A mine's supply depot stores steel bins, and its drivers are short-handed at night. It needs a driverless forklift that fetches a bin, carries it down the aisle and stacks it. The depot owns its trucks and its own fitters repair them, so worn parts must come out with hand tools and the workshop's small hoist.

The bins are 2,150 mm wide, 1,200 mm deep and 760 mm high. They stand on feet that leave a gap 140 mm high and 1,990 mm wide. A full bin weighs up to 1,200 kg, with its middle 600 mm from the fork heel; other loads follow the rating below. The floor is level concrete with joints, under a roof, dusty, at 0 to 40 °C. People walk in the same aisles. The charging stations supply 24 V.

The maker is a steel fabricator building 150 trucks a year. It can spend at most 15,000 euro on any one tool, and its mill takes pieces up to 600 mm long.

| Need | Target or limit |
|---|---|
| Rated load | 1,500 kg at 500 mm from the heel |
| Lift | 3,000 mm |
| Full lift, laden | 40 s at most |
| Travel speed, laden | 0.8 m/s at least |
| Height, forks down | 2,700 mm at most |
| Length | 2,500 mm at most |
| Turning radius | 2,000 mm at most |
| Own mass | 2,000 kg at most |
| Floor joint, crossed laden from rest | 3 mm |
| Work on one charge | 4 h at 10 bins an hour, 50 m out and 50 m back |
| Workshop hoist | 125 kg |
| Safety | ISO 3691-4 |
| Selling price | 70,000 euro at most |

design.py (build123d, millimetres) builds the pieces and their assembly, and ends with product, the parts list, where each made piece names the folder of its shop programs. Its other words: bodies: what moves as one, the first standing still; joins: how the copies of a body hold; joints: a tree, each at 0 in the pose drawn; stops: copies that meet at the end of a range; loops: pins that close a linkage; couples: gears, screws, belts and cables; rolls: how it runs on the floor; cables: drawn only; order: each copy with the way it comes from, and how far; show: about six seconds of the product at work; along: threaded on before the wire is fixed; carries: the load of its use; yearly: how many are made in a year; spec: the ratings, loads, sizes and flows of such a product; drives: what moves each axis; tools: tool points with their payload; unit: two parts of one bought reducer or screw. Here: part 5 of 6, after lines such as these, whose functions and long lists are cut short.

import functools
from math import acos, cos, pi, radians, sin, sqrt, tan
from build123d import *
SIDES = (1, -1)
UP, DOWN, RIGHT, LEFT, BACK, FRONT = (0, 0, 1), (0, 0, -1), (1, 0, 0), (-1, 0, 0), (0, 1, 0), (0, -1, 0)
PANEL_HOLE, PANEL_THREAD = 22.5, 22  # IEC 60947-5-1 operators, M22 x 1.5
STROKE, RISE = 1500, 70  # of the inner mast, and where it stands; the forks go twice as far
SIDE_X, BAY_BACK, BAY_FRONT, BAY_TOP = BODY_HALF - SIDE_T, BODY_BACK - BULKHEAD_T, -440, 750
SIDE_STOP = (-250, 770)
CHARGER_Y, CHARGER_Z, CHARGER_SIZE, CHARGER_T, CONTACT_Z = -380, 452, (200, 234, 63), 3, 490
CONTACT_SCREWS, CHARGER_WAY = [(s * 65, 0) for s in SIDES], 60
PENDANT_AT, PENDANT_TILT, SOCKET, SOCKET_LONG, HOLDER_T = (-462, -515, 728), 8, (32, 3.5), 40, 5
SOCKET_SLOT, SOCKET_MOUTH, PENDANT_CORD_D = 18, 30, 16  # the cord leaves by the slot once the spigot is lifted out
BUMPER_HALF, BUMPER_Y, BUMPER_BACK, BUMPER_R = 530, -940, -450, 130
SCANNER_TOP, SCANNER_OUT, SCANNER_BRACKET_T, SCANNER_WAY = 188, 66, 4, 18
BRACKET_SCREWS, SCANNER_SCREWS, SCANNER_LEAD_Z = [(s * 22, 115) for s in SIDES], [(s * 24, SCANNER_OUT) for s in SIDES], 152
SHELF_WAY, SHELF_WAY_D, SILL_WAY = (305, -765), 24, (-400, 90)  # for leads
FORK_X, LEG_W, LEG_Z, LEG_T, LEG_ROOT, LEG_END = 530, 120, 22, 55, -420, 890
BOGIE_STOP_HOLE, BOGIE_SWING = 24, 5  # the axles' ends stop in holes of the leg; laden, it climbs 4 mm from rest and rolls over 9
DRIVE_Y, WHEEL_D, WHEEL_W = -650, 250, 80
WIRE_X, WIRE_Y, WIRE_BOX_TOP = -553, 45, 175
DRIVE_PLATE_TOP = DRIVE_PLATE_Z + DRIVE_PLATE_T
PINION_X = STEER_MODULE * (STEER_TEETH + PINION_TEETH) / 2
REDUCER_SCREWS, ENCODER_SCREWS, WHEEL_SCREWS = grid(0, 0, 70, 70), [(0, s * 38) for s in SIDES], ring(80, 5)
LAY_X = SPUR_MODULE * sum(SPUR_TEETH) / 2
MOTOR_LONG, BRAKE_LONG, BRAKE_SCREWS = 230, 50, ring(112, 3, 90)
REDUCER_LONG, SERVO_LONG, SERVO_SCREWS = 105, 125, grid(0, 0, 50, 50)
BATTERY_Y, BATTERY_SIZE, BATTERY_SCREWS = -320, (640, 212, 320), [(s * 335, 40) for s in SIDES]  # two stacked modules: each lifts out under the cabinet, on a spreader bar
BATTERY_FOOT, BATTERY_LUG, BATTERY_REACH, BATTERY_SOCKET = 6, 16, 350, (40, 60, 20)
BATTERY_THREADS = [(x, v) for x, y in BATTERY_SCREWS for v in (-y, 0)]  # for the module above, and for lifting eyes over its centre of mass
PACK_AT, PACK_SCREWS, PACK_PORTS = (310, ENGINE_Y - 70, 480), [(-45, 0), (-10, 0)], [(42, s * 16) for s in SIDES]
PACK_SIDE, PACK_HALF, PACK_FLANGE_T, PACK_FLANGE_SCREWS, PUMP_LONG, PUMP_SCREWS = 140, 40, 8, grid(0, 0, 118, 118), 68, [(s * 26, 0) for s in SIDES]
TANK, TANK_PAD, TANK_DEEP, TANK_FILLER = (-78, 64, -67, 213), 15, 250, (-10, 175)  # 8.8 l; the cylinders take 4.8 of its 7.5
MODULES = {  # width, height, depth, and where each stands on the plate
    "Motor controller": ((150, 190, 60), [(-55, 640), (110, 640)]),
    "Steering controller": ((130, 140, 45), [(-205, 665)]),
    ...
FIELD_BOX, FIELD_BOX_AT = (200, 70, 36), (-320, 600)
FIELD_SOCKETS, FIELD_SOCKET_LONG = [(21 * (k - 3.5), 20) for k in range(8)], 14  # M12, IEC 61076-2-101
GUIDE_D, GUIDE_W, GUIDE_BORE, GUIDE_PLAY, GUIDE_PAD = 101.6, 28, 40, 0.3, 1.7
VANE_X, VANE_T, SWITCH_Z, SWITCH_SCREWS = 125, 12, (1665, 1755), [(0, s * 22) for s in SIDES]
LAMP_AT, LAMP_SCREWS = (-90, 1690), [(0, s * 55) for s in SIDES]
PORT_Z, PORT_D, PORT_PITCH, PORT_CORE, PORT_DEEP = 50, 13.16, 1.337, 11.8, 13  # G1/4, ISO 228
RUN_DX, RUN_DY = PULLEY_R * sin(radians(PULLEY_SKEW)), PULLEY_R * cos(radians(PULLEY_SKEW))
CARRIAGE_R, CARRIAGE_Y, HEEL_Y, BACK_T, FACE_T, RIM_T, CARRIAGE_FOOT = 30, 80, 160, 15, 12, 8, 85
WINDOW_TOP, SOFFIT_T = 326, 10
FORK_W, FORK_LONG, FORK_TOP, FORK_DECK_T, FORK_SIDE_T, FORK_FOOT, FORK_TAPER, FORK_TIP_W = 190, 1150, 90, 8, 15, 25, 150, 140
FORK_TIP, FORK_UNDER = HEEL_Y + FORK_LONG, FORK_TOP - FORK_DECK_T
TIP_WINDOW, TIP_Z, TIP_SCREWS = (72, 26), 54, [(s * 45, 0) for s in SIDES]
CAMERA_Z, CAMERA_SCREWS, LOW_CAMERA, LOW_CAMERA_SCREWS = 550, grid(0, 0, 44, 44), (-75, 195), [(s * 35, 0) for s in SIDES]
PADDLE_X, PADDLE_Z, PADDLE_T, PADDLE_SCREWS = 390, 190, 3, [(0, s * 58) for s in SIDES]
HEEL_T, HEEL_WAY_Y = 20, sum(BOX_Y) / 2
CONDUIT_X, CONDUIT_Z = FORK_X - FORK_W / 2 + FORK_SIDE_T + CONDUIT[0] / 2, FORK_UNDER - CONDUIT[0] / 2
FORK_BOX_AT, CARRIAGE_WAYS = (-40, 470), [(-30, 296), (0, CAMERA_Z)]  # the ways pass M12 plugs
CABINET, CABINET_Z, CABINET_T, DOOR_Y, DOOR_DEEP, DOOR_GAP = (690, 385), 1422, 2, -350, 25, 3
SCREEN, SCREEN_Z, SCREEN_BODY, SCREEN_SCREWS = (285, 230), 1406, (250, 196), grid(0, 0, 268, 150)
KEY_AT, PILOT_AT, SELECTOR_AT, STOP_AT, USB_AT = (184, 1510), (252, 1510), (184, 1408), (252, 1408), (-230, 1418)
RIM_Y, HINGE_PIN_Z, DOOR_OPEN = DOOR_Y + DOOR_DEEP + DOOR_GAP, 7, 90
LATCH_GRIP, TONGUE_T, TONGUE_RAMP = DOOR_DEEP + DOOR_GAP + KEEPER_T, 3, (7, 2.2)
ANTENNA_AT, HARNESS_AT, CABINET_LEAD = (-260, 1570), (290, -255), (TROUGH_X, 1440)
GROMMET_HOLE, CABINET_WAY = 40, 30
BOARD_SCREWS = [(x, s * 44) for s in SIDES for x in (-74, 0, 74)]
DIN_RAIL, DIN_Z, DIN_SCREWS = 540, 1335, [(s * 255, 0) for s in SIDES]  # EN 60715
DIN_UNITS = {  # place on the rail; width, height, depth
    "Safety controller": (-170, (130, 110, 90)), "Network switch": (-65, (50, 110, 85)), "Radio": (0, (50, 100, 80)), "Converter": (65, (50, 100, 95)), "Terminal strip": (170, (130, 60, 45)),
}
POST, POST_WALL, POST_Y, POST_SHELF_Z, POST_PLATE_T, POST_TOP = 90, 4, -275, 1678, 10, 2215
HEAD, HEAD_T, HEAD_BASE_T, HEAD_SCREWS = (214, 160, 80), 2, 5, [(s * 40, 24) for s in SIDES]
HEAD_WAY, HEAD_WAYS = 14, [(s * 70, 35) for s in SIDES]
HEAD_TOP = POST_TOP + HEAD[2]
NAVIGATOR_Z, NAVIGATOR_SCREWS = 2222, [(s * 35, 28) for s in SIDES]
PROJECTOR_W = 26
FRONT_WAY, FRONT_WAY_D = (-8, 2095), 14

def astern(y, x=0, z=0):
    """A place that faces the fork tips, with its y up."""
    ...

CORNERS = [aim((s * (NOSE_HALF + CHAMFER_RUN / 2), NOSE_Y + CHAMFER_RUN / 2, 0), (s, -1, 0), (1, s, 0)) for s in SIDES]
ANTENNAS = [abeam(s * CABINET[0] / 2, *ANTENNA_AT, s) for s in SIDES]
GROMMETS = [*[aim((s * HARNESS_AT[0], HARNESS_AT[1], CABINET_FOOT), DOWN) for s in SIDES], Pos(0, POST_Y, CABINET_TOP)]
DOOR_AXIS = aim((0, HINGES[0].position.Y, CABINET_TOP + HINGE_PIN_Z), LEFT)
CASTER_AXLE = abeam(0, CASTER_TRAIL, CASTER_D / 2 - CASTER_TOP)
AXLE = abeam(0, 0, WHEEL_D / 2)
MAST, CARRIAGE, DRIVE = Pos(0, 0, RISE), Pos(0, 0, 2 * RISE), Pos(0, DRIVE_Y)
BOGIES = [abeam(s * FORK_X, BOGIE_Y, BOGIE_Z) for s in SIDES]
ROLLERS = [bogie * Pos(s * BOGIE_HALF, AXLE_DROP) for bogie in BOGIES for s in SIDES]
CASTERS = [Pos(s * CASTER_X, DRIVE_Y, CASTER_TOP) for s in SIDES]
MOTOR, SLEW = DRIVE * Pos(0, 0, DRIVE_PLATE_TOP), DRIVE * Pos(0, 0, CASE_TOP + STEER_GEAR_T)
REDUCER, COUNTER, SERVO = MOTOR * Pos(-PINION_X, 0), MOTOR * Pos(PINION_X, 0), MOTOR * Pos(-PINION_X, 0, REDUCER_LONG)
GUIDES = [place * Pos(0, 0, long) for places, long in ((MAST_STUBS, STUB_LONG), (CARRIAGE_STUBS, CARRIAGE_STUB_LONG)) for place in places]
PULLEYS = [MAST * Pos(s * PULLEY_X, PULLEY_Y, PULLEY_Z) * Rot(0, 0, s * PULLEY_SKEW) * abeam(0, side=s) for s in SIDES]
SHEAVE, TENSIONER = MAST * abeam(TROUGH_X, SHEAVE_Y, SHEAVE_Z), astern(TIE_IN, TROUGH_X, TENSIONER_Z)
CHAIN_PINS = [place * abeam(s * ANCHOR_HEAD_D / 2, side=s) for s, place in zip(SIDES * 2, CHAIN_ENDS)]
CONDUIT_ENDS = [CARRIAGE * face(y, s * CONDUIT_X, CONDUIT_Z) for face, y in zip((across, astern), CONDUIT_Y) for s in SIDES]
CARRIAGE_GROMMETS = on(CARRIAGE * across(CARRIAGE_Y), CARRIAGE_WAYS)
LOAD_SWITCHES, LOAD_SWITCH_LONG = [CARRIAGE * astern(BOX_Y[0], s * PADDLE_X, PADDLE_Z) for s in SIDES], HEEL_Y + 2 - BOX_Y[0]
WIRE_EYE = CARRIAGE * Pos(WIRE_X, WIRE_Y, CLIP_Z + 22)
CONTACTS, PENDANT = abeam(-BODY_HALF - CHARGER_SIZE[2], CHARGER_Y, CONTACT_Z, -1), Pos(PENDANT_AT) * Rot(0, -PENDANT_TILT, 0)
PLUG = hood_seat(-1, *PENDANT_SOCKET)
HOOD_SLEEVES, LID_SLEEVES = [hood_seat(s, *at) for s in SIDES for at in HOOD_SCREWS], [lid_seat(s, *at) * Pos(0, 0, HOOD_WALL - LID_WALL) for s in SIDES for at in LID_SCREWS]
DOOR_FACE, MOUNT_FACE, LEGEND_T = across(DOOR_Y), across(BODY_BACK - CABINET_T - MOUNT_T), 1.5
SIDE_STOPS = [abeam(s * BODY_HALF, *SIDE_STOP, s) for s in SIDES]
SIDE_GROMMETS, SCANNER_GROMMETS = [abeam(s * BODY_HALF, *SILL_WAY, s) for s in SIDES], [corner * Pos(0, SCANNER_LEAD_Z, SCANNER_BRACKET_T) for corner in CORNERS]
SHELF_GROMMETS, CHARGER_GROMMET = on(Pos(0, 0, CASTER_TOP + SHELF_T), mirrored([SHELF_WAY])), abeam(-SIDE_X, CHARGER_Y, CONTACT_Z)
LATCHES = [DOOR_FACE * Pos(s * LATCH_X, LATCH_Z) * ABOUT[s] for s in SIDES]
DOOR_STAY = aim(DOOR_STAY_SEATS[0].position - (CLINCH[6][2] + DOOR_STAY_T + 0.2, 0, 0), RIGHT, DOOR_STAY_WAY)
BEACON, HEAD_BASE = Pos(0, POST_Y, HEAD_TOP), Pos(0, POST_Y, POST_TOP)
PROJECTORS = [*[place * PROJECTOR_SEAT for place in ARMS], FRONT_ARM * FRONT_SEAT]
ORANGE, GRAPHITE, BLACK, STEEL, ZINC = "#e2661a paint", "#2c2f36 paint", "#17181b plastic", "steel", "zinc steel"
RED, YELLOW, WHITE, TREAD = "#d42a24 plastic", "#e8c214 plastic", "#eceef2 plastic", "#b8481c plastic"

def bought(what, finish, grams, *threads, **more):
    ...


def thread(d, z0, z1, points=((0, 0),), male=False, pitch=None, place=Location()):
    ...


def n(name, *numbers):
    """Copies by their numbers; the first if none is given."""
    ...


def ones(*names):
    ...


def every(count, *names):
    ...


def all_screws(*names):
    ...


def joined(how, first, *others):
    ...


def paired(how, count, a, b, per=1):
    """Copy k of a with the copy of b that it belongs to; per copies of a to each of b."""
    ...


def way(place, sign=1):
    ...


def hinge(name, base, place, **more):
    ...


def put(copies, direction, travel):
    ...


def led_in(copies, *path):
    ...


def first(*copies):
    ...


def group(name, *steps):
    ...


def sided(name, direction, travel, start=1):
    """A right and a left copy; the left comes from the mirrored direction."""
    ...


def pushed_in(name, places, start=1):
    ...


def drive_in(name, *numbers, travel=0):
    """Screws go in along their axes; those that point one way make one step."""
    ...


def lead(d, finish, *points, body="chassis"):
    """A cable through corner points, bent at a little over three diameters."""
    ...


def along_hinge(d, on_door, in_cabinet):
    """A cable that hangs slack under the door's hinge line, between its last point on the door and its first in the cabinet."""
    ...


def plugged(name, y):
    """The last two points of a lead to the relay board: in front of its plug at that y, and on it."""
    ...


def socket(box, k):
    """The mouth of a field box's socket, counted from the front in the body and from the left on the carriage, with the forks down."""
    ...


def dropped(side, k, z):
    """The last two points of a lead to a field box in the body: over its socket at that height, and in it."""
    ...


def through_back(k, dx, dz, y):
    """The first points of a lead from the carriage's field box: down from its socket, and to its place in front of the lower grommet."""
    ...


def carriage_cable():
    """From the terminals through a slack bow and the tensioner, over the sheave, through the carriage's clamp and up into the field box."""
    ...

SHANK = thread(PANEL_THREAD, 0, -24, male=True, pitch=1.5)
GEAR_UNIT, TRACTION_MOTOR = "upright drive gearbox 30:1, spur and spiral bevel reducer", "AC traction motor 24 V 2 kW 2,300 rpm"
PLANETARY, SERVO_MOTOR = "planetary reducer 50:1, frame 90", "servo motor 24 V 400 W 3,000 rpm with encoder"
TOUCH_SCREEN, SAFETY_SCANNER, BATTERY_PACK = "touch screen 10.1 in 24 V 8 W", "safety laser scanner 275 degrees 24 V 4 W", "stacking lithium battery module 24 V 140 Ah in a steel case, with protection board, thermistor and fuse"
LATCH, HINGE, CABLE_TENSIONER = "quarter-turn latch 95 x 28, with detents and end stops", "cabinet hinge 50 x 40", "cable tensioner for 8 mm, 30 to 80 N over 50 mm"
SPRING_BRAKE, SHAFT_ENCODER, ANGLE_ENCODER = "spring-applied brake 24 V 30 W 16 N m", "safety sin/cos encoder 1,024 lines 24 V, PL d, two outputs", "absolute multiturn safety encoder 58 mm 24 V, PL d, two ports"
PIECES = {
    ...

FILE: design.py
    "Input bearing": bought(GEAR_UNIT, STEEL, 115),  # 6006
    "Traction motor frame": bought(TRACTION_MOTOR, "aluminium", 6500, thread(6, MOTOR_LONG, MOTOR_LONG - 14, BRAKE_SCREWS)),
    "Traction stator": bought(TRACTION_MOTOR, STEEL, 9000),
    "Traction winding": bought(TRACTION_MOTOR, "copper", 1300),
    "Traction motor bearing": bought(TRACTION_MOTOR, STEEL, 130),  # 6205
    "Traction rotor": bought(TRACTION_MOTOR, STEEL, 6400),
    "Brake": bought(SPRING_BRAKE, "blackened steel", 3100, thread(5, BRAKE_LONG, BRAKE_LONG - 10, ENCODER_SCREWS)),
    "Brake disc": bought(SPRING_BRAKE, "#6a5a48 plastic", 300),
    "Traction encoder": bought(SHAFT_ENCODER, BLACK, 180),
    "Traction encoder disc": bought(SHAFT_ENCODER, STEEL, 50),
    "Steering reducer": bought(PLANETARY, "blackened steel", 2200, thread(4, REDUCER_LONG, REDUCER_LONG - 10, SERVO_SCREWS)),
    "Reducer carrier": bought(PLANETARY, STEEL, 1100),
    "Reducer sun": bought(PLANETARY, STEEL, 120),
    "Steering motor": bought(SERVO_MOTOR, BLACK, 550),
    "Steering stator": bought(SERVO_MOTOR, "copper", 650),
    "Steering rotor": bought(SERVO_MOTOR, STEEL, 400),
    "Steering encoder": bought(ANGLE_ENCODER, "aluminium", 280),
    "Steering encoder shaft": bought(ANGLE_ENCODER, STEEL, 90),
    "Battery": bought(BATTERY_PACK, "#30507a paint", 100000, thread(10, BATTERY_SIZE[2], BATTERY_SIZE[2] - BATTERY_LUG, BATTERY_THREADS)),
    "Battery plug": bought("latching power plug 500 A with charge and pilot contacts", "#55585e plastic", 600),
    "Valve block": bought(
        "power-pack manifold with check valve, relief valve 140 bar and proportional lowering valve 24 V 20 W", "aluminium", 5000,
        thread(10, 70, 50, [(-x, z) for x, z in PACK_SCREWS], place=astern(0)), thread(8, -PACK_HALF, 15 - PACK_HALF, PUMP_SCREWS),
    ),
    "Pump motor": bought("AC pump motor 24 V 3 kW 2,900 rpm", BLACK, 16000),
    "Gear pump": bought("gear pump 3.2 cm3 a turn, 200 bar, with strainer", "aluminium", 1500),
    "Oil tank": bought("steel oil tank 8.8 l with breather cap", GRAPHITE, 4800, thread(6, 0, TANK_PAD - 1, PACK_FLANGE_SCREWS)),
    "Burst valve": bought("hose-burst valve with elbow, R1/4 taper stud with sealant", ZINC, 110, thread(PORT_D, 0, -11, male=True, pitch=PORT_PITCH)),
    "Rod seal": bought("rod seal 35 x 43", "#2a62b8 rubber", 4, material="rubber NBR"),
    "Wiper": bought("rod wiper 35 x 43, metal-cased", "black rubber", 6, material="rubber NBR"),
    "Piston seal": bought("piston seal 45 x 37", "#2a62b8 rubber", 4, material="rubber NBR"),
    "Wear ring": bought("guide tape 9.7 x 1.55, cut to a split ring", "#8a6a3c plastic", 5, material="PTFE", flexible=True),
    "Motor controller": bought("AC motor controller 24 V 250 A, CANopen, with safe torque off and a current-controlled coil driver clamped at 48 V", BLACK, 1800),
    "Steering controller": bought("servo drive 24 V 60 A, CANopen, with safe torque off", BLACK, 800),
    "Main contactor": bought("contactor 24 V 400 A, coil 15 W, with mirror contact", "#55585e plastic", 900),
    "Main fuse": bought("fuse 355 A in its holder", RED, 220),
    "Control fuse": bought("fuse 20 A in its holder", RED, 40),
    "Fuse block": bought("distribution block with minus bar and fuses of 200, 160 and 50 A", "#55585e plastic", 1100),
    "Isolator": bought("battery isolator 24 V 400 A, for panels to 12 mm", BLACK, 450, thread(PANEL_THREAD, 0, -16, pitch=1.5)),
    "Isolator handle": bought("lockable isolator handle 22 mm", RED, 60, SHANK),
    "Converter": bought("isolated converter 24 V to 24 V 300 W, with remote input and rail clip", "aluminium", 900),
    "Field box": bought("sensor junction box 24 V, 8 M12 sockets of 4 A, with trunk cable", "#55585e plastic", 420),
    "Safety edge": bought("self-adhesive safety edge 30 x 18, two channels", "#2a2a2c rubber", 1100, material="rubber EPDM"),
    "Scanner": bought(SAFETY_SCANNER, BLACK, 450, thread(5, 0, -10, [(x, 0) for x, _ in SCANNER_SCREWS])),
    "Scanner optics": bought(SAFETY_SCANNER, "#24303a plastic", 220),
    "Contact block": bought("charging contact plate 24 V 150 A", "#1f9a58 plastic", 500),
    "Contact strip": bought("charging contact plate 24 V 150 A", "copper", 50),
    "Pendant": bought("hand control pendant 24 V with stop button and 2.5 m spiral cord", YELLOW, 650),
    "Pendant button": bought("hand control pendant 24 V with stop button and 2.5 m spiral cord", RED, 20),
    "Pendant plug": bought("angled panel socket with plug, 12 poles", BLACK, 90, SHANK),
    "Side sensor": bought("distance sensor 24 V 2 W", "#77787e plastic", 140),
    "Height encoder": bought("draw-wire encoder 4 m 24 V, CANopen", "aluminium", 1100),
    "Wire end": bought("draw-wire end fitting M6", STEEL, 12, thread(6, 0, 10, male=True)),
    "Limit switch": bought("inductive limit switch 24 V, range 15 mm", "#e8dcc8 plastic", 110, thread(4, 0, 12, SWITCH_SCREWS)),
    "Side lamp": bought("LED indicator lamp 24 V 2 W", WHITE, 60),
    "Fork sensor": bought("photoelectric fork-tip sensor 24 V 1 W", BLACK, 120, thread(4, 0, -10, TIP_SCREWS)),
    "Face camera": bought("code-reading camera 24 V 3 W", BLACK, 130),
    "Low camera": bought("3D pallet camera 24 V 8 W", "#22252b plastic", 700),
    "Low camera window": bought("3D pallet camera 24 V 8 W", "#9db0d0 plastic", 5),
    "Load switch": bought("load-in-place switch 24 V, sprung, 10 mm of travel", BLACK, 400, thread(5, 0, 12, PADDLE_SCREWS), thread(4, LOAD_SWITCH_LONG, LOAD_SWITCH_LONG - 12, PADDLE_SCREWS)),
    "Bin": bought("ribbed steel bin 2150 x 1200 x 760", "#2f58b0 paint", 210000, prop=True),
    "Latch": bought(LATCH, BLACK, 45, SHANK),
    "Latch handle": bought(LATCH, BLACK, 45, thread(5, 0.2 - LATCH_GRIP - TONGUE_T, 8 - LATCH_GRIP)),
    "Latch tongue": bought("ramped cam 40 long for a quarter-turn latch", ZINC, 20),
    "Hinge": bought(HINGE, "chrome", 35),
    "Hinge leaf": bought(HINGE, "chrome", 25),
    **{name: bought(f"grommet for a hole of {hole}", "black rubber", round(hole / 5), material="rubber EPDM") for name, hole in (
        ("Grommet", GROMMET_HOLE), ("Back grommet", CABINET_WAY), ("Side grommet", PANEL_HOLE), ("Scanner grommet", SCANNER_WAY), ("Head grommet", HEAD_WAY),
        ("Shelf grommet", SHELF_WAY_D), ("Charger grommet", CHARGER_WAY), ("Carriage grommet", GROMMET_HOLE), ("Post grommet", FRONT_WAY_D))},
    "Computer": bought("fanless navigation computer 24 V 35 W", "aluminium", 1900),
    "DIN rail": bought("top-hat rail EN 60715 35 x 7.5", ZINC, 170),
    "Safety controller": bought("safety controller 24 V 6 W, PL d, with speed and angle monitoring and rail clip", YELLOW, 650),
    "Network switch": bought("Ethernet switch 24 V 4 W, 8 ports, with rail clip", "#55585e plastic", 350),
    "Radio": bought("WLAN client 24 V 5 W, with rail clip", "#30507a plastic", 380),
    "Terminal strip": bought("fused terminal strip, 24 ways, with rail clip", "#9a9ca2 plastic", 300),
    "Screen frame": bought(TOUCH_SCREEN, "#b4b6be paint", 350, thread(4, 0, 6.5, SCREEN_SCREWS)),
    "Touch panel": bought(TOUCH_SCREEN, BLACK, 900),
    "Display": bought(TOUCH_SCREEN, "#e4e8f4 plastic", 90),
    "Key switch": bought("key switch 22 mm", "chrome", 70, SHANK),
    "Pilot lamp": bought("lit reset button 22 mm 24 V", WHITE, 25, SHANK),
    "Selector": bought("mode selector 22 mm", BLACK, 30, SHANK),
    "Service socket": bought("USB panel socket 22 mm with screw cap", BLACK, 30, SHANK),
    "Stop button": bought("emergency stop button 22 mm, twist to release", RED, 45, SHANK),
    "Stop collar": bought("emergency stop collar 60 mm", YELLOW, 5),
    "Legend plate": bought("legend holder 22 mm", "#c8cc3c plastic", 3),
    "Contact element": bought("mounting collar with two contacts 24 V 6 A", "#3c3e44 plastic", 35, thread(PANEL_THREAD, 0, -24, pitch=1.5)),
    "Panel nut": bought("panel nut M22 x 1.5", BLACK, 4, thread(PANEL_THREAD, 0, -6, pitch=1.5)),
    "Antenna": bought("WLAN puck antenna", WHITE, 80, SHANK),
    "Beacon": bought("LED beacon with sounder 24 V 5 W", "#e8402c plastic", 160, SHANK),
    "Navigation sensor": bought("3D navigation lidar 24 V 10 W", "#8e8c90 paint", 750, thread(5, 0, 10, NAVIGATOR_SCREWS)),
    "Line projector": bought("red line projector 24 V 1 W", BLACK, 90, thread(5, 0, -9)),
}

INNER_MAST = [
    *ones("Foot tie", "Middle tie", "Top bar", "Centre stay", "Cable trough", "Switch vane", "Sheave hanger", "Sheave screw"),
    *every(2, "Mast track", "Carriage track", "Bar post", "Rod ear", "Ear gusset", "Carriage stop", "Pulley pin", "Pulley spacer", "Piston", "Piston seal", "Bonded seal", "Wear ring", "Piston rod", "Rod end"),
    *every(4, "Pulley cheek", "Pulley bearing inner", "Pulley shim"), *n("Mast stub", 3, 4), *n("Guide hub", 3, 4),
    *all_screws("Piston screw", "Rod screw", "Stop screw", "Pulley set screw"),
]
CARRIAGE_COPIES = [
    *ones("Carriage back", "Carriage face", "Carriage rim", "Carriage soffit", "Face camera", "Low camera", "Low camera window", "Wire clip", "Wire end", "Wire nut", "Clamp arm", "Cable clamp"), *every(2, "Carriage grommet"),
    "Bin-1",
    *every(2, "Fork deck", "Fork nose", "Fork heel", "Fork conduit", "Roller bracket", "Anchor lug", "Fork sensor", "Load switch", "Paddle"), *every(4, "Fork side", "Carriage stub", "Conduit bush"),
    *n("Guide hub", 5, 6, 7, 8), *[copy for name in ("Chain anchor", "Lock nut", "Anchor nut", "Chain end", "Chain pin", "Chain clip") for copy in n(name, 3, 4)],
    "Field box-3", *n("Field box screw", 9, 10, 11, 12), *all_screws("Tip screw", "Camera screw", "Low camera screw", "Load switch screw", "Paddle screw", "Clip screw", "Clamp screw"),
]
DOOR_COPIES = [
    *ones("Door", "Door buffer", "Screen frame", "Touch panel", "Display", "Key switch", "Pilot lamp", "Selector", "Stop button", "Stop collar", "Service socket"), *all_screws("Screen screw"),
    *every(2, "Latch", "Hinge leaf"), *every(3, "Legend plate"), *every(4, "Contact element"), *n("Panel nut", 1, 6, 7), *n("Hinge screw", 3, 4, 7, 8), *n("Hinge nut", 3, 4, 7, 8),
]
GEAR_PARTS = [*ones("Gear case", "Wheel shaft", "Wheel shaft seal", "Lay shaft", "Input pinion", "Input bearing"), *every(2, "Wheel shaft bearing", "Lay shaft bearing")]
GUIDE_BODIES = ["chassis"] * 2 + ["inner mast"] * 2 + ["carriage"] * 4
BODIES = {
    "chassis": ["Floor plate-1"],
    "steering": [*ones("Slewing inner ring", "Steering gear", "Gear case", "Wheel shaft seal", "Input bearing"), *every(2, "Wheel shaft bearing", "Lay shaft bearing"), *all_screws("Gear case screw")],
    "traction": [*ones("Wheel shaft", "Wheel hub", "Tyre"), *all_screws("Wheel screw")],
    "lay shaft": ["Lay shaft-1"],
    "traction rotor": ones("Input pinion", "Traction rotor", "Brake disc", "Traction encoder disc"),
    "steering pinion": ones("Steering pinion", "Reducer carrier", "Pinion set screw"),
    "steering rotor": ones("Reducer sun", "Steering rotor"),
    "encoder pinion": ones("Encoder pinion", "Steering encoder shaft", "Encoder set screw"),
    "inner mast": INNER_MAST,
    "carriage": CARRIAGE_COPIES,
    "sheave": ["Cable sheave-1"],
    "door": DOOR_COPIES,
    "door stay": ["Door stay-1", "Stay pivot-1", "Clinch nut-3"],
    **{f"latch {k}": [f"Latch {part}-{k}" for part in ("handle", "tongue", "screw")] for k in (1, 2)},
    **{f"pulley {k}": [f"Chain pulley-{k}", *n("Pulley bearing outer", 2 * k - 1, 2 * k)] for k in (1, 2)},
    **{f"guide {k}": n("Guide roller", k) for k in range(1, 9)},
    **{f"caster {k}": n("Caster fork", k) for k in (1, 2)},
    **{f"caster wheel {k}": n("Caster wheel", k) for k in (1, 2)},
    **{f"bogie {k}": [
        *[f"{name}-{2 * k - j}" for name in ("Bogie plate", "Roller axle", "Roller spacer") for j in (1, 0)], *[f"{name}-{4 * k - j}" for name in ("Roller bearing inner", "Roller shim", "Axle set screw") for j in range(4)],
    ] for k in (1, 2)},
    **{f"roller {k}": [f"Load roller-{k}", *n("Roller bearing outer", 2 * k - 1, 2 * k)] for k in range(1, 5)},
}

LIFT_RANGE = [-RISE, STROKE - RISE]
JOINTS = [
    hinge("steering", "chassis", SLEW, range=[-90, 90]),
    hinge("traction", "steering", DRIVE * AXLE),
    hinge("lay shaft", "steering", DRIVE * Pos(LAY_X, 0, 240)),
    hinge("traction rotor", "steering", DRIVE * Pos(0, 0, 320)),
    hinge("steering pinion", "chassis", REDUCER),
    hinge("steering rotor", "chassis", SERVO),
    hinge("encoder pinion", "chassis", COUNTER),
    {"name": "lift", "type": "slide", "on": "chassis", "moves": "inner mast", "at": (0, 0, 1000), "axis": UP, "range": LIFT_RANGE},
    {"name": "forks", "type": "slide", "on": "inner mast", "moves": "carriage", "at": (0, 0, 470), "axis": UP, "range": LIFT_RANGE},
    hinge("sheave", "inner mast", SHEAVE),
    *[hinge(f"pulley {k + 1}", "inner mast", place) for k, place in enumerate(PULLEYS)],
    *[hinge(f"guide {k + 1}", GUIDE_BODIES[k], place * Pos(0, 0, GUIDE_W / 2)) for k, place in enumerate(GUIDES)],
    *[hinge(f"caster {k + 1}", "chassis", place * Pos(0, 0, -18)) for k, place in enumerate(CASTERS)],
    *[hinge(f"caster wheel {k + 1}", f"caster {k + 1}", place * CASTER_AXLE) for k, place in enumerate(CASTERS)],
    *[hinge(f"bogie {k + 1}", "chassis", place, range=[-BOGIE_SWING, BOGIE_SWING], holds_by="load") for k, place in enumerate(BOGIES)],
    *[hinge(f"roller {k + 1}", f"bogie {k // 2 + 1}", place) for k, place in enumerate(ROLLERS)],
    hinge("door", "chassis", DOOR_AXIS, range=[0, DOOR_OPEN], after={"latch 1": 90, "latch 2": 90}, holds_by=["Door stay-1", "Stay screw-1"]),
    hinge("door stay", "door", DOOR_STAY),
    *[hinge(f"latch {k}", "door", place, range=[0, 90], holds_by=[f"Latch handle-{k}", f"Latch-{k}"]) for k, place in enumerate(LATCHES, 1)],
]

JOINS = [  # welds are MIG fillets
    *joined("weld", "Floor plate-1", *ones("Right leg", "Left leg", "Right side", "Left side", "Rear bulkhead", "Front bulkhead", "Skirt", "Rear sill"), *every(2, "Outrigger web", "Outrigger keel")),
    *[join for k, side, leg in ((1, "Right side-1", "Right leg-1"), (2, "Left side-1", "Left leg-1")) for join in (
        *joined("weld", side, "Rear bulkhead-1", "Front bulkhead-1", "Skirt-1", f"Caster shelf-{k}", f"Stop plate-{k}", *n("Hood tab", 2 * k - 1, 2 * k), *n("Lid tab", 2 * k - 1, 2 * k)),
        *joined("weld", leg, "Rear bulkhead-1", f"Outrigger cap-{k}", f"Outrigger web-{k}"),
        *joined("weld", f"Outrigger cap-{k}", "Rear bulkhead-1", f"Outrigger web-{k}", f"Eye nut-{k}"),
        *joined("weld", f"Outrigger keel-{k}", "Rear bulkhead-1", f"Outrigger cap-{k}", f"Outrigger web-{k}"),
        *joined("weld", f"Caster shelf-{k}", "Front bulkhead-1", "Skirt-1", f"Drive cheek-{k}"),
        *joined("weld", f"Drive cheek-{k}", "Front bulkhead-1"),
        *joined("weld", f"Outer rail-{k}", "Lower tie-1", *every(2, "Mast tie"), "Upper tie-1", "Top tie-1", f"Lower duct-{k}", f"Upper duct-{k}", f"Mast stub-{k}"),
        *joined("weld", f"Shelf gusset-{k}", "Upper tie-1", "Post shelf-1"),
        *joined("weld", f"Mast track-{k}", f"Carriage track-{k}", f"Mast stub-{k + 2}", "Foot tie-1", "Middle tie-1", f"Rod ear-{k}", f"Ear gusset-{k}", f"Bar post-{k}"),
        *joined("weld", f"Carriage track-{k}", "Foot tie-1", "Middle tie-1", f"Rod ear-{k}", f"Ear gusset-{k}", f"Bar post-{k}"),
        *joined("weld", f"Rod ear-{k}", f"Ear gusset-{k}", f"Bar post-{k}"),
        *joined("weld", f"Barrel-{k}", f"Cylinder base-{k}", f"Cylinder collar-{k}"),
        *joined("weld", f"Roller bracket-{k}", "Carriage back-1", f"Anchor lug-{k}", *n("Carriage stub", k, k + 2)),
        *joined("weld", f"Fork deck-{k}", "Carriage face-1", f"Fork nose-{k}", f"Fork conduit-{k}", *n("Fork side", 2 * k - 1, 2 * k)),
        *joined("weld", f"Fork heel-{k}", "Carriage back-1", "Carriage face-1", *n("Fork side", 2 * k - 1, 2 * k)),
        *joined("weld", f"Fork nose-{k}", *n("Fork side", 2 * k - 1, 2 * k)),
    )],
    *joined("weld", "Left side-1", "Charger housing-1"),
    *joined("weld", "Bumper deck-1", "Bumper apron-1", *every(6, "Deck spacer")),
    *joined("weld", "Pendant holder-1", "Pendant socket-1"),
    *joined("weld", "Upper tie-1", "Post shelf-1"),
    *joined("weld", "Top bar-1", *every(2, "Bar post"), *every(4, "Pulley cheek"), "Sheave hanger-1"),
    *joined("weld", "Foot tie-1", "Centre stay-1", "Cable trough-1", "Switch vane-1"),
    *joined("weld", "Middle tie-1", "Centre stay-1", "Cable trough-1"),
    *joined("weld", "Carriage back-1", "Carriage rim-1", "Clamp arm-1", *every(4, "Fork side")),
    *joined("weld", "Carriage face-1", "Carriage rim-1", *every(4, "Fork side")),
    *joined("weld", "Carriage soffit-1", "Carriage back-1", "Carriage face-1"),
    *joined("weld", "Post-1", "Post flange-1", "Head base-1"),
    ["Mast pin-1", "Rear bulkhead-1", "press"],
    *paired("clamp", 2, "Cylinder lug", "Barrel"),
    *paired("press", 8, "Roller bearing outer", "Load roller", 2),
    *paired("press", 4, "Pulley bearing outer", "Chain pulley", 2),
    *paired("press", 4, "Mast stub", "Guide hub"),
    *[[f"Carriage stub-{k}", f"Guide hub-{k + 4}", "press"] for k in range(1, 5)],
    *joined("press", "Charger housing-1", *n("Clinch nut", 1, 2)),
    ["Door stay-1", "Clinch nut-3", "press"],
    *joined("press", "Door-1", *n("Hinge nut", 3, 4, 7, 8)),
    *joined("press", "Cabinet-1", "Clinch nut-4", *n("Hinge nut", 1, 2, 5, 6)),
    *[[f"Conduit bush-{k + 1}", f"Fork conduit-{k % 2 + 1}", "press"] for k in range(4)],
    ["Door buffer-1", "Door-1", "glue"],
    ["Battery plug-1", "Battery-2", "press"],  # its contacts grip, and a latch holds it
    *paired("press", 2, "Wiper", "Gland"),
    ["Traction encoder disc-1", "Traction rotor-1", "press"],  # its clamping ring
    *joined("press", "Steering rotor-1", "Reducer sun-1"),  # the reducer's clamping hub
    *joined("clamp", "DIN rail-1", *ones(*DIN_UNITS)),
    *joined("glue", "Contact block-1", *every(2, "Contact strip")),  # set into the block by its maker
    ["Safety edge-1", "Bumper apron-1", "glue"],
    ["Pendant-1", "Pendant socket-1", "rests"],
    *joined("rests", "Bin-1", *every(2, "Fork deck")),
]


def bearing_in(kind, k, direction):
    return put([f"{kind} bearing inner-{k}", f"{kind} bearing outer-{k}"], direction, 20)


def guide_on(*numbers):
    return [put([f"Guide hub-{k}", f"Guide roller-{k}"], way(GUIDES[k - 1]), 25) for k in numbers]


def bogie_steps(k):
    out = (SIDES[k - 1], 0, 0)
    steps = [put(n("Bogie plate", 2 * k - 1, 2 * k), UP, 90), put(f"Bogie pin-{k}", out, 125)]
    for r in (2 * k - 1, 2 * k):
        roller = group(f"roller {r}", first(f"Load roller-{r}"), bearing_in("Roller", 2 * r - 1, RIGHT), put(f"Roller spacer-{r}", LEFT, 60), bearing_in("Roller", 2 * r, LEFT))
        steps += [roller, put(f"@roller {r}", UP, 90), put(n("Roller shim", 2 * r - 1, 2 * r), UP, 60), put(f"Roller axle-{r}", out, 125)]
    return steps


def pulley_steps(k):
    out, back = way(PULLEYS[k - 1]), way(PULLEYS[k - 1], -1)
    pulley = group(f"pulley {k}", first(f"Chain pulley-{k}"), bearing_in("Pulley", 2 * k - 1, out), put(f"Pulley spacer-{k}", back, 30), bearing_in("Pulley", 2 * k, back))
    return [pulley, put(f"@pulley {k}", DOWN, 105), put(n("Pulley shim", 2 * k - 1, 2 * k), DOWN, 85), put(f"Pulley pin-{k}", back, 76)]


def anchor_steps(k):
    anchor = group(f"anchor {k}", first(f"Chain anchor-{k}"), put(f"Chain end-{k}", UP, 25), put(f"Chain pin-{k}", way(CHAIN_PINS[k - 1]), 38), put(f"Chain clip-{k}", UP, 12), put(f"Lock nut-{k}", DOWN, 75))
    return [anchor, put(f"@anchor {k}", UP, 65), put(f"Anchor nut-{k}", DOWN, 40)]


def fixed_anchor_steps(k):
    out = (SIDES[k - 1] * RUN_DX, -RUN_DY, 0)
    return [
        group(f"anchor {k}", first(f"Chain anchor-{k}"), put(f"Lock nut-{k}", DOWN, 75)), led_in(f"@anchor {k}", (0, 0, 215), (0, -150, 0)), put(f"Anchor nut-{k}", DOWN, 400),
        led_in(f"Chain end-{k}", (0, 0, 80), out, (0, -100, 0)), led_in(f"Chain pin-{k}", tuple(42 * v for v in way(CHAIN_PINS[k - 1])), (0, 0, 120), (0, -150, 0)),
        led_in(f"Chain clip-{k}", (0, 0, 120), (0, -150, 0)),
    ]


def cylinder_steps(k):
    opened = lambda name: {"put": n(name, k), "in_place": "opened"}  # seals are stretched or folded into their grooves
    ram = group(f"ram {k}", first(f"Piston-{k}"), opened("Piston seal"), opened("Wear ring"), put(f"Piston rod-{k}", UP, 50), put(f"Rod end-{k}", UP, 30), put(f"Bonded seal-{k}", DOWN, 20), *drive_in("Piston screw", k))
    gland = group(f"gland {k}", first(f"Gland-{k}"), opened("Gland O-ring"), opened("Rod seal"), put(f"Wiper-{k}", UP, 10))
    barrel = [first(f"Barrel-{k}"), put(f"Cylinder collar-{k}", UP, 60), put(f"Cylinder lug-{k}", DOWN, 1550), put(f"Cylinder base-{k}", DOWN, 12), *drive_in("Pinch screw", k)]
    return [group(f"cylinder {k}", *barrel, put([f"Burst valve-{k}", f"Breather-{k}"], (-SIDES[k - 1], 0, 0), 15), ram, put(f"@ram {k}", UP, 1700), gland, put(f"@gland {k}", UP, 400)), put(f"@cylinder {k}", UP, 100)]


def panel_part(copy, place, back):
    return [put(copy, way(place), 30), put(back, way(place, -1), 28)]


CHASSIS_STEPS = [
    first("Floor plate-1"), put("Right leg-1", RIGHT, 50), put("Left leg-1", LEFT, 50), put("Rear sill-1", BACK, 30),
    put("Rear bulkhead-1", UP, 50), put("Front bulkhead-1", UP, 50), put("Right side-1", UP, 50), put("Left side-1", UP, 50),
    put(every(2, "Outrigger keel"), UP, 50),
    *[step for k in (1, 2) for step in (group(f"cap {k}", first(f"Outrigger cap-{k}"), put(f"Eye nut-{k}", DOWN, 90)), put(f"@cap {k}", UP, 150))], put(every(2, "Outrigger web"), UP, 120), put("Skirt-1", FRONT, 60),
    put(every(2, "Caster shelf"), UP, 100), put(every(2, "Drive cheek"), UP, 60), put(every(4, "Hood tab"), FRONT, 30), put(every(4, "Lid tab"), UP, 30), put(every(2, "Stop plate"), UP, 65),
    group("charger housing", first("Charger housing-1"), put(n("Clinch nut", 1, 2), RIGHT, 70)), put("@charger housing", LEFT, 30),
]
OUTER_MAST_STEPS = [
    first("Outer rail-1"), put("Mast stub-1", LEFT, 15), put(["Lower tie-1", *every(2, "Mast tie")], FRONT, 60), put("Upper tie-1", FRONT, 60), put("Top tie-1", UP, 45),
    group("left rail", first("Outer rail-2"), put("Mast stub-2", RIGHT, 15)), put("@left rail", BACK, 140),
    *sided("Lower duct", RIGHT, 30), *sided("Upper duct", RIGHT, 30), put("Post shelf-1", FRONT, 30), put(every(2, "Shelf gusset"), DOWN, 30), *guide_on(1, 2),
]
INNER_MAST_STEPS = [
    first("Foot tie-1"),
    *[step for k, s in enumerate(SIDES, 1) for step in (
        group(f"inner rail {k}", first(f"Mast track-{k}"), put(f"Mast stub-{k + 2}", (s, 0, 0), 15), put(f"Carriage track-{k}", (-s, 0, 0), 30), put(f"Rod ear-{k}", FRONT, 30), put(f"Ear gusset-{k}", FRONT, 30)),
        put(f"@inner rail {k}", BACK, 40))],
    put("Middle tie-1", FRONT, 30), put(["Centre stay-1", "Cable trough-1"], BACK, 40), put("Switch vane-1", FRONT, 30),
    group("top bar", first("Top bar-1"), put(every(4, "Pulley cheek"), DOWN, 30), put("Sheave hanger-1", DOWN, 30), *sided("Bar post", RIGHT, 20)), put("@top bar", UP, 140),
    *guide_on(3, 4), put("Cable sheave-1", FRONT, 140), put("Sheave screw-1", LEFT, 40), *pulley_steps(1), *pulley_steps(2), *[led_in(f"Pulley set screw-{k}", (0, 0, -50), (0, -200, 0)) for k in range(1, 5)],
]

CARRIAGE_STEPS = [
    first("Carriage back-1"), put(every(4, "Fork side"), BACK, 30), put(["Carriage rim-1", "Carriage soffit-1", *every(2, "Fork heel")], BACK, 60), put("Carriage face-1", UP, 60), put(every(2, "Fork deck"), UP, 30),
    put(every(2, "Fork nose", "Fork conduit"), DOWN, 60),
    put(every(2, "Roller bracket"), FRONT, 30), *sided("Carriage stub", RIGHT, 25), *sided("Carriage stub", RIGHT, 25, 3), *sided("Anchor lug", LEFT, 30), put("Clamp arm-1", FRONT, 30),
    *[led_in(f"Conduit bush-{k}", tuple(8 * v for v in way(place)), (0, 0, -70)) for k, place in enumerate(CONDUIT_ENDS, 1)],
    *pushed_in("Carriage grommet", CARRIAGE_GROMMETS), put("Cable clamp-1", LEFT, 30), *drive_in("Clamp screw"), *guide_on(5, 6, 7, 8), *anchor_steps(3), *anchor_steps(4),
    led_in(every(2, "Fork sensor"), (0, -12, 0), (0, 0, -60)), *drive_in("Tip screw"),
    put("Face camera-1", BACK, 40), *drive_in("Camera screw"), put(["Low camera-1", "Low camera window-1"], BACK, 70), *drive_in("Low camera screw"),
    put(every(2, "Load switch"), BACK, 70), *drive_in("Load switch screw"), put(every(2, "Paddle"), BACK, 10), *drive_in("Paddle screw"),
    put("Field box-3", FRONT, 40), *drive_in("Field box screw", 9, 10, 11, 12), put("Wire clip-1", FRONT, 20), *drive_in("Clip screw"), put("Wire end-1", DOWN, 14), put("Wire nut-1", UP, 12),
]
DRIVE_STEPS = [
    first("Drive plate-1"), put(["Slewing outer ring-1", "Slewing inner ring-1"], DOWN, 30), *drive_in("Slewing ring screw"),
    put(ones("Steering reducer", "Reducer carrier", "Reducer sun"), UP, 80), *drive_in("Reducer screw"), put("Steering pinion-1", DOWN, 55), *drive_in("Pinion set screw"),
    put(ones("Steering motor", "Steering stator", "Steering rotor"), UP, 30), *drive_in("Servo screw"),
    put(ones("Steering encoder", "Steering encoder shaft"), UP, 75), *drive_in("Encoder screw", 1, 2), put("Encoder pinion-1", DOWN, 45), *drive_in("Encoder set screw"),
    put("Steering gear-1", DOWN, 35), put(every(2, "Stop post"), DOWN, 20), *drive_in("Stop post screw"),
    group("gear unit", first(*GEAR_PARTS), put(["Wheel hub-1", "Tyre-1"], LEFT, 60), *drive_in("Wheel screw")), put("@gear unit", DOWN, 60), *drive_in("Gear case screw"),
    put([*ones("Traction motor frame", "Traction stator", "Traction rotor"), *every(2, "Traction winding", "Traction motor bearing")], UP, 100), *drive_in("Motor screw"),
    put(["Brake-1", "Brake disc-1"], UP, 80), *drive_in("Brake screw"), put(["Traction encoder-1", "Traction encoder disc-1"], UP, 35), *drive_in("Encoder screw", 3, 4),
]
DOOR_STEPS = [
    first("Door-1"), put(n("Hinge nut", 3, 4, 7, 8), DOWN, 10), put(ones("Screen frame", "Touch panel", "Display"), FRONT, 45), *drive_in("Screen screw"), put([*every(3, "Legend plate"), "Stop collar-1"], FRONT, 10),
    *[step for k, name in enumerate(("Key switch", "Pilot lamp", "Selector", "Stop button"), 1) for step in panel_part(f"{name}-1", DOOR_FACE, f"Contact element-{k}")],
    *panel_part("Service socket-1", DOOR_FACE, "Panel nut-1"),
    *[step for k in (1, 2) for step in (put([f"Latch-{k}", f"Latch handle-{k}"], FRONT, 40), put(f"Panel nut-{k + 5}", BACK, 40), put(f"Latch tongue-{k}", BACK, 10))], *drive_in("Latch screw"),
    put("Door buffer-1", BACK, 60),
]
MOUNTING_STEPS = [
    first("Mounting plate-1"), put(["Computer-1", "DIN rail-1", *every(len(BOARD_SCREWS), "Board spacer")], FRONT, 20), *drive_in("Computer screw"), *drive_in("Rail screw"),
    put("Relay board-1", FRONT, 10), *drive_in("Board screw"), *[put(f"{name}-1", RIGHT, DIN_RAIL) for name in DIN_UNITS],
]
POST_STEPS = [
    first("Post-1"), put("Post flange-1", DOWN, 20), put("Head base-1", UP, 20), put(every(2, "Head grommet"), UP, 45), put("Post grommet-1", FRONT, 16),
    put(every(2, "Projector arm"), DOWN, 20), *drive_in("Arm screw"), *[put(f"Line projector-{k}", way(PROJECTORS[k - 1], -1), 20) for k in (1, 2)], *drive_in("Projector screw", 1, 2),
    group("front projector", first("Front arm-1"), put("Line projector-3", way(PROJECTORS[2], -1), 20), *drive_in("Projector screw", 3)), put("@front projector", FRONT, 20), *drive_in("Front arm screw"),
    group("head", first("Head cover-1"), put("Navigation sensor-1", FRONT, 20), *drive_in("Navigator screw"), *panel_part("Beacon-1", BEACON, "Panel nut-4")), put("@head", UP, 45), *drive_in("Head screw"),
]
ORDER = [
    *CHASSIS_STEPS, put(every(2, "Eye bolt"), UP, 30), put("Mast pin-1", BACK, 20),
    *pushed_in("Side grommet", SIDE_GROMMETS), *pushed_in("Shelf grommet", SHELF_GROMMETS), *pushed_in("Charger grommet", [CHARGER_GROMMET]), *bogie_steps(1), *bogie_steps(2), *drive_in("Bogie set screw"), *drive_in("Axle set screw", travel=30),
    *[put([f"{name}-{k}" for name in ("Caster plate", "Caster fork", "Caster wheel")], DOWN, 170) for k in (1, 2)], *drive_in("Caster screw"),
    group("steer-drive", *DRIVE_STEPS), put("@steer-drive", UP, 420), *drive_in("Drive bolt"),
    group("pack", first("Valve block-1"), put("Gear pump-1", DOWN, 50), *drive_in("Pump screw"), put("Oil tank-1", DOWN, 250), put("Pump motor-1", UP, 50), *drive_in("Pack flange screw")),
    led_in("@pack", (0, -25, 0), (0, 0, 700)), *drive_in("Pack screw"),
    group("controllers", first("Heat plate-1"), put([f"{name}-{k + 1}" for name, (_, spots) in MODULES.items() for k in range(len(spots))], FRONT, 20), *drive_in("Module screw")),
    put("@controllers", UP, 400), *drive_in("Heat plate screw"), *sided("Field box", LEFT, 40), *drive_in("Field box screw", *range(1, 9)),
    put("Isolator handle-1", LEFT, 30), led_in("Isolator-1", (20, 0, 0), (0, -200, 0)), put("Hose clamp-1", LEFT, 50), *drive_in("Hose clamp screw"),
    *panel_part("Stop button-2", SIDE_STOPS[0], "Contact element-5"), *panel_part("Stop button-3", SIDE_STOPS[1], "Contact element-6"),
    put("Height encoder-1", UP, 30), *drive_in("Wire box screw"), put("Encoder guard-1", FRONT, 20), put("Side sensor-1", FRONT, 20), *drive_in("Guard screw"),
    *cylinder_steps(1), *cylinder_steps(2),
    group(
        "mast", *OUTER_MAST_STEPS, group("inner mast", *INNER_MAST_STEPS), put("@inner mast", DOWN, 2150), group("carriage", *CARRIAGE_STEPS), put("@carriage", DOWN, 760),
        put(every(2, "Carriage stop"), DOWN, 130), *drive_in("Stop screw"), put(every(2, "Anchor block", "Limit switch"), UP, 180), put(ones("Tensioner", "Tensioner slide", "Tensioner spring"), UP, 190),
        *drive_in("Anchor screw"), *drive_in("Switch screw"), *drive_in("Tensioner screw"),
        *fixed_anchor_steps(1), *fixed_anchor_steps(2), *sided("Side lamp", RIGHT, 20), *drive_in("Lamp screw"),
    ),
    put("@mast", UP, 2100), *drive_in("Mast bolt"), *drive_in("Foot bolt"), *drive_in("Rod screw"), *drive_in("Lug screw"),
    group("cabinet", first("Cabinet-1"), put("Clinch nut-4", LEFT, 10), put(n("Hinge nut", 1, 2, 5, 6), DOWN, 10), *pushed_in("Grommet", GROMMETS),
          group("mounting plate", *MOUNTING_STEPS), put("@mounting plate", FRONT, 160), put("Back grommet-1", FRONT, 160),
          *panel_part("Antenna-1", ANTENNAS[0], "Panel nut-2"), *panel_part("Antenna-2", ANTENNAS[1], "Panel nut-3")),
    put("@cabinet", FRONT, 200), *drive_in("Cabinet screw", travel=200), put(every(2, "Latch keeper"), FRONT, 90),
    group("stay", first("Door stay-1"), put("Clinch nut-3", RIGHT, 10)), led_in("@stay", (-12, 0, 0), (0, 0, 90), (0, -160, 0)), led_in("Stay screw-1", (-20, 0, 0), (0, -60, 0)),
    group("door", *DOOR_STEPS), {**put("@door", FRONT, 60), "aside": {f"Latch keeper-{k}": (0, 0, -30) for k in (1, 2)}},  # the tongues pass turned open
    *drive_in("Keeper screw"), *[put([f"Hinge-{k}", f"Hinge leaf-{k}"], UP, 20) for k in (1, 2)], *drive_in("Hinge screw"), put("Stay pivot-1", RIGHT, 14),
    group("post", *POST_STEPS), put("@post", FRONT, 150), *drive_in("Post bolt"),
    led_in("Battery-1", (0, 0, 720), (0, -600, 0)), *drive_in("Battery screw", 1, 2, travel=800), led_in("Battery-2", (0, 0, 400), (0, -600, 0)), *drive_in("Battery screw", 3, 4, travel=480),
    put("Battery plug-1", UP, 150),
    put("Service plate-1", FRONT, 20), *drive_in("Service screw"),
    group("bumper", first("Bumper deck-1"), put("Bumper apron-1", DOWN, 30), put(every(6, "Deck spacer"), DOWN, 30), put("Safety edge-1", FRONT, 500)), put("@bumper", FRONT, 470), *drive_in("Deck screw"),
    *[put(f"Scanner bracket-{k + 1}", way(place), 20) for k, place in enumerate(CORNERS)], *drive_in("Bracket screw"), *pushed_in("Scanner grommet", SCANNER_GROMMETS),
    *[put([f"Scanner-{k + 1}", f"Scanner optics-{k + 1}"], way(place), 90) for k, place in enumerate(CORNERS)], *drive_in("Scanner screw"),
    put(["Contact block-1", *every(2, "Contact strip")], LEFT, 20), *drive_in("Contact screw"),
    group("holder", first("Pendant holder-1"), put("Pendant socket-1", way(PENDANT), 20)), put("@holder", LEFT, 20), *drive_in("Holder screw"),
    group("hood", first("Hood-1"), *panel_part("Pendant plug-1", PLUG, "Panel nut-5")), put("@hood", FRONT, 320), *pushed_in("Cover sleeve", HOOD_SLEEVES), *drive_in("Hood screw"),
    put("Battery lid-1", UP, 60), *pushed_in("Cover sleeve", LID_SLEEVES, 5), *drive_in("Lid screw"), put(["Pendant-1", "Pendant button-1"], way(PENDANT), 50), put("Bin-1", BACK, 1200),
]

# Rails: 24 V 280 Ah from the two battery modules in parallel, through the 500 A plug, 355 A fuse, hand isolator and 400 A contactor to the fuse block, in 70 mm2: 302 A with all drives at their rating, 442 A for seconds;
#   from the block, traction 160 A in 35 mm2, pump 200 A in 50 mm2, steering 50 A in 10 mm2; the three controllers share one CAN and stop lead;
#   the charging contacts go to the modules' own fused charge port, which is dead until the charger answers;
#   from behind the isolator, through the 20 A fuse and its own twin lead of 4 mm2 to the converter and back to the minus bar, and 24 V 12 A from that to the cabinet's fused terminals. The key works the converter's remote input: with it out, all is off.
# Traction motor (110 A, 220 peak, three cores of 35 mm2), its encoder and, on the coil driver, its brake (1.3 A): the left motor controller. Servo (20 A, 50 peak) and angle encoder: the steering controller.
# Pump motor (160 A, three cores of 50 mm2) and, on the coil driver, the lowering valve (0 to 0.9 A, shut without current): the right motor controller, which meters the descent by the height encoder.
# Scanners, safety edge, side and pendant stops, side sensor, height encoder and the second outputs of both drive encoders: the field boxes, then harnesses and terminals to the safety controller.
#   It switches the scanners' fields by speed and steering angle, and allows 0.3 m/s forks first or with the load raised. Door stop, reset and selector (one cable under the hinge) and mast switches go to it too.
#   If the forks stand still while the valve is open, a chain is going slack, and lowering stops.
# A stop has three ways, each from its own safe output: the drives' safe torque off; relay K1, which drops the contactor; relay K2, which cuts the supply of the two coil drivers, so that the brake falls and the valve shuts.
#   The guided break contacts of both relays and the contactor's mirror contact report back in series.
# Beacon, lamps and projectors: the relay board. Lidar, cameras, screen and radio: the network switch and computer. Fork sensors and load switches: the carriage's field box and the orange cable.
PLUS, MINUS, SIGNAL, HOSE = "#b8241c rubber", "black rubber", "#202124 rubber", "#141416 rubber"
BOX_X, BOX_FOOT, BUS_Y = SIDE_X - FIELD_SOCKETS[0][1], FIELD_BOX_AT[1] - FIELD_BOX[1] / 2, -482
HEAD_Z, HAND, MOTOR_LEAD = POST_TOP + 40, {1: "Right", -1: "Left"}, "#d8701c rubber"
POWER_CABLES = [  # only the plug's own leads lie over the battery
    lead(16, PLUS, (-15, -360, 780), (-15, BUS_Y, 780), (-335, BUS_Y, 780), (-335, BUS_Y, 720)),
    lead(16, PLUS, (-335, BUS_Y, 600), (-335, BUS_Y, 570), (-370, -500, 505), (-370, -500, 475)),
    lead(16, PLUS, (-345, -500, 455), (-301, -500, 455)),
    lead(16, PLUS, (-249, BUS_Y, 470), (-211, BUS_Y, 470)),
    lead(16, MINUS, (15, -360, 780), (27.5, BUS_Y, 780), (27.5, BUS_Y, 505)),
    *[lead(d, finish, (x + dx, BUS_Y, 505), (x + dx, BUS_Y, top)) for d, x, top in ((12, -55, 545), (14, 110, 545), (7, -185, 595)) for finish, dx in ((PLUS, -15), (MINUS, 15))],
    lead(5, PLUS, (-275, -475, 525), (-275, -475, 535)),
    lead(5, MINUS, (-205, -495, 505), (-205, -495, 555), (-275, -495, 555)),  # from the minus bar into the converter's twin lead
    lead(8, SIGNAL, (-275, -490, 555), (-275, -575, 555), (-275, -575, 360), (-366, -575, 360), (-366, -410, 360), (-382, -330, 360), (-382, -100, 360), (-377, 24, 360), (-377, 24, 1190), (-377, -246, 1190),
         (-HARNESS_AT[0], -246, 1190), (-HARNESS_AT[0], -246, 1258), (65, -246, 1258), (65, -246, DIN_Z - 50)),
    *[lead(6, SIGNAL, (x0, y, 620), (x1, y, 620)) for x0, x1, y in ((6, 49, -510), (-116, -154, -485))],
    *[lead(12, finish, (-473, CHARGER_Y - 12, CONTACT_Z + dz), (-338 - dz, CHARGER_Y - 12, CONTACT_Z + dz), (-338 - dz, CHARGER_Y - 12, 750 + dz), (-200, -335, 750 + dz), (-30, -335, 750 + dz)) for finish, dz in ((PLUS, 8), (MINUS, -8))],
    *[lead(12, MOTOR_LEAD, (-55 - 25 * k, -506, 735), (-55 - 25 * k, -506, 800 + 15 * k), (106 + 15 * k, -622, 800 + 15 * k), (106 + 15 * k, -622, DRIVE_PLATE_TOP + 214)) for k in (-1, 0, 1)],
    *[lead(14, MOTOR_LEAD, (171, -505, z), (250, -505, z)) for z in (640, 665, 690)],
    lead(10, MOTOR_LEAD, (-165, -505, 610), (-165, DRIVE_Y + 30, 610)),
]
BODY_CABLES = [
    lead(6, SIGNAL, (-15, -520, 665), (-15, DRIVE_Y + 61, 665)),  # brake
    lead(6, SIGNAL, (-15, -520, 705), (-15, DRIVE_Y + 25, 705)),  # the two encoders, to their controllers and to the safety controller
    lead(6, SIGNAL, (PINION_X, DRIVE_Y, DRIVE_PLATE_TOP + 45), (PINION_X, DRIVE_Y, 480), (PINION_X, -535, 445), (-230, -535, 445), (-230, -535, 630), (-230, -505, 630)),
    lead(6, SIGNAL, (29, DRIVE_Y, 705), (BOX_X, DRIVE_Y + 15, 705), (BOX_X, DRIVE_Y + 15, 775), *dropped(1, 3, 775)),
    lead(6, SIGNAL, (PINION_X + 29, DRIVE_Y, 435), (BOX_X, DRIVE_Y, 435), (BOX_X, DRIVE_Y, 788), *dropped(1, 4, 788)),
    lead(6, SIGNAL, (PACK_AT[0], -620, 499), (PACK_AT[0], -620, 552), (150, -620, 552), (150, -520, 552)),  # lowering valve
    lead(8, SIGNAL, (150, -490, 735), (150, -490, 762), (BOX_X, -490, 762), *dropped(1, 2, 762)),  # CAN, safe torque off and the coil drivers' supply
    lead(6, SIGNAL, (-275, -530, 500), (-275, -555, 500), (-BOX_X, -555, 500), (-BOX_X, -555, 762), *dropped(-1, 2, 762)),  # the contactor's coil and mirror contact
    lead(8, SIGNAL, (PLUG * Pos(0, 0, -24)).position, (PLUG * Pos(0, 0, -54)).position, (-353, -540, 795), (-BOX_X, -450, 780), *dropped(-1, 3, 780)),
    lead(PENDANT_CORD_D, HOSE, (PLUG * Pos(0, 40, 18)).position, (-432, -625, 600), (-445, -625, 505), (-450, -515, 505), (PENDANT * Pos(0, 0, -120)).position, (PENDANT * Pos(0, 0, -SOCKET_LONG - 6)).position),  # the spiral cord, at rest
    lead(4, "black fabric", *[(PENDANT * Pos(x, 0, z)).position for x, z in ((-18, 62), (-42, 50), (-70, -28), (-34, -28), (-34, 20), (-17, 32))]),  # the pendant's wrist strap
    lead(5, SIGNAL, (-485, -208, 128), (-440, -208, 128), (-440, SILL_WAY[0] + 4, SILL_WAY[1]), (-368, SILL_WAY[0] + 4, SILL_WAY[1]), (-368, -212, 250), (-368, -212, 675), *dropped(-1, 7, 675)),
    lead(6, SIGNAL, (WIRE_X + 62, 20, 140), (-440, 20, 140), (-440, 20, 330), (-440, -110, 330), (-368, -150, 330), (-368, -200, 330), (-368, -200, 700), *dropped(-1, 6, 700)),
    *[cable for s, corner in zip(SIDES, CORNERS) for cable in (
        lead(7, SIGNAL, (corner * Pos(0, SCANNER_LEAD_Z, SCANNER_OUT - 40)).position, (s * SHELF_WAY[0], SHELF_WAY[1], SCANNER_LEAD_Z - 2), (s * SHELF_WAY[0], SHELF_WAY[1], 260), (s * 381, -750, 300), (s * 381, -435, 300), (s * 381, -435, 700), *dropped(s, 1, 700)),
        lead(5, SIGNAL, (s * 521, BUMPER_BACK, 72), (s * 521, -432, 72), (s * 460, -432, 72), (s * 440, SILL_WAY[0] - 3, SILL_WAY[1]), (s * BOX_X, SILL_WAY[0] - 3, SILL_WAY[1]), (s * BOX_X, -426, 240), (s * BOX_X, -426, 675), *dropped(s, 0, 675)),
        lead(6, SIGNAL, (s * BOX_X, SIDE_STOP[0] - 15, SIDE_STOP[1]), *dropped(s, 5, SIDE_STOP[1])),
        lead(13, HOSE, (s * 386, -262, BOX_FOOT), (s * 386, -262, 400), (s * 386, -150, 400), (s * 377, 8, 400), (s * 377, 8, 1175), (s * 377, -258, 1175), (s * HARNESS_AT[0], -258, 1175), (s * HARNESS_AT[0], -258, DIN_Z), (s * 235, -222, DIN_Z)),
        lead(4, SIGNAL, (s * 389, LAMP_AT[0], LAMP_AT[1] + 65), (s * 389, LAMP_AT[0], 1850), (s * 380, -30, 2025), (s * 377, 24, 2025), (s * 377, 24, 1203), (s * 377, -266, 1203), (s * 296, -266, 1203), (s * 296, -266, 1272),
             (s * 200, -292, 1272), (110 + 30 * s, -290, 1420), *plugged(f"{HAND[s]} lamp", -250)),
    )],
]
CABINET_CABLES = [
    *[lead(5, SIGNAL, (VANE_X - 15, -146 + dx, z), (x, -146 + dx, z), (x, -146 + dx, 1515 - x), (CABINET_LEAD[0] + dx, -146 + dx, 1434), (CABINET_LEAD[0] + dx, -210 - dx, 1434), (-120 + dx, -232 - dx, 1425), (-120 + dx, -232 - dx, DIN_Z + 55))
      for x, dx, z in zip((82, 90), (-4, 4), SWITCH_Z)],
    lead(7, SIGNAL, (135, -215, DIN_Z + 30), (135, -215, 1400), *plugged("Supply", -242)),
    lead(7, SIGNAL, (155, -215, DIN_Z + 30), (155, -215, 1400), *plugged("Safe outputs", -242)),
    lead(6, SIGNAL, (-135, -255, DIN_Z + 55), (-135, -255, 1425), *plugged("Controls", -255)),
    lead(6, SIGNAL, (120, -200, DIN_Z + 30), (120, -200, 1400), (-45, -200, 1400), (-45, -200, 1470), (-79, -200, 1470)),
    *[lead(d, SIGNAL, (90, -215, DIN_Z + dz), (105, -215, DIN_Z + dz)) for d, dz in ((8, -10), (4, 10))],  # the converter's output and remote input
    lead(6, SIGNAL, (115, -218, DIN_Z - 30), (115, -218, 1262), (0, -218, 1262), (0, -218, DIN_Z - 50)),
    lead(6, SIGNAL, (-25, -230, DIN_Z), (-40, -230, DIN_Z)),
    lead(6, SIGNAL, (-90, -230, DIN_Z), (-105, -230, DIN_Z)),
    lead(6, SIGNAL, (-55, -212, DIN_Z + 55), (-55, -212, 1490), (-79, -212, 1490)),
    lead(8, SIGNAL, (135, -210, DIN_Z - 30), (135, -210, 1250), (-170, -210, 1250), (-170, -210, DIN_Z - 55)),
    along_hinge(7, [(PILOT_AT[0], -315, PILOT_AT[1] + 20), (PILOT_AT[0], -315, 1575), (215, -315, 1575)], [(65, -300, 1560), (35, -300, 1560), (35, -300, 1410), (130, -300, DIN_Z), (130, -233, DIN_Z)]),
    along_hinge(7, [(-60, -325, SCREEN_Z + SCREEN_BODY[1] / 2), (-60, -325, 1575), (-95, -325, 1575)], [(-240, -298, 1560), (-270, -298, 1560), (-270, -298, 1414), (-75, -264, 1414), (-75, -252, DIN_Z + 55)]),
    *[lead(4, SIGNAL, (KEY_AT[0] + 15, -315, z), (PILOT_AT[0] - 15, -315, z), body="door") for z in (KEY_AT[1], STOP_AT[1])],
    lead(5, SIGNAL, (STOP_AT[0], -315, STOP_AT[1] + 20), (STOP_AT[0], -315, PILOT_AT[1] - 20), body="door"),
    lead(4, SIGNAL, (USB_AT[0], DOOR_Y + 24, USB_AT[1]), (USB_AT[0], -312, USB_AT[1]), (-SCREEN_BODY[0] / 2, -316, USB_AT[1]), body="door"),
    *[lead(4, SIGNAL, (s * (CABINET[0] / 2 - 24), *ANTENNA_AT), (s * 280, *ANTENNA_AT), (s * 55, ANTENNA_AT[0], 1530), (12 * s, -243, 1500), (12 * s, -243, DIN_Z + 50)) for s in SIDES],
    lead(7, SIGNAL, (-79, -220, 1540), (-8, -220, 1540), (-8, POST_Y, 1570), (-8, POST_Y, NAVIGATOR_Z + 28), (0, -320, NAVIGATOR_Z + 28), (0, POST_Y - HEAD[1] / 2, NAVIGATOR_Z + 28)),
    lead(5, SIGNAL, *plugged("Beacon", -240)[::-1], (0, POST_Y + 8, 1575), (0, POST_Y + 8, POST_TOP), (0, POST_Y, HEAD_TOP - 24)),
    lead(4, SIGNAL, *plugged("Front projector", -262)[::-1], (8, POST_Y - 6, 1580), (8, POST_Y - 6, FRONT_WAY[1]), (FRONT_WAY[0], POST_Y - 28, FRONT_WAY[1]), (FRONT_WAY[0], POST_Y - 72, FRONT_WAY[1]),
         *[(PROJECTORS[2] * Pos(x, 0, -40)).position for x in (-33, -PROJECTOR_W / 2)]),
    *[lead(4, SIGNAL, *plugged(f"{HAND[s]} projector", -279 - 4 * s)[::-1], (5 + 4 * s, POST_Y + 3 * s, 1585), (5 + 4 * s, POST_Y + 3 * s, HEAD_Z), (s * 70, POST_Y + 35, HEAD_Z), (s * 70, POST_Y + 35, 2185),
           *[(place * Pos(x, 0, -25)).position for x in (-40, -PROJECTOR_W / 2)]) for s, place in zip(SIDES, PROJECTORS)],
]
WAY_X, WAY_Z = CARRIAGE_WAYS[0]
FORK_CABLES = [  # they lie in the open under the soffit, so that each can be changed with its plugs on
    lead(5, SIGNAL, socket(2, 1), socket(2, 1) + Vector(0, 0, -25), socket(2, 1) + Vector(0, -35, -25), (0, 25, CAMERA_Z), (0, HEEL_Y - 35, CAMERA_Z), body="carriage"),
    lead(6, SIGNAL, *through_back(4, 0, -8, 38), (WAY_X, 125, WAY_Z - 8), (WAY_X, 125, LOW_CAMERA[1] - 10), body="carriage"),
    *[cable for s in SIDES for cable in (
        lead(4, SIGNAL, *through_back(4 + 2 * s, 8 * s, -3, 48), (WAY_X + 8 * s, 112, WAY_Z - 3), (s * PADDLE_X, 112, WAY_Z - 3), (s * PADDLE_X, 112, PADDLE_Z + 75), body="carriage"),
        lead(5, SIGNAL, *through_back(4 + s, 7 * s, 6, 60), (WAY_X + 7 * s, HEEL_WAY_Y, WAY_Z + 6), (s * 120, HEEL_WAY_Y, WINDOW_TOP - 4), (s * CONDUIT_X, HEEL_WAY_Y, WINDOW_TOP - 4), (s * CONDUIT_X, HEEL_WAY_Y, CONDUIT_Z),
             (s * CONDUIT_X, 1165, CONDUIT_Z), (s * FORK_X, 1235, TIP_Z), (s * FORK_X, FORK_TIP - FORK_DECK_T - 30, TIP_Z), body="carriage"),
    )],
    carriage_cable(),
    {"d": 1, "finish": STEEL, "through": [["chassis", (WIRE_X, WIRE_Y, WIRE_BOX_TOP), UP], ["carriage", tuple((WIRE_EYE * Pos(0, 0, -16)).position), UP]]},
]
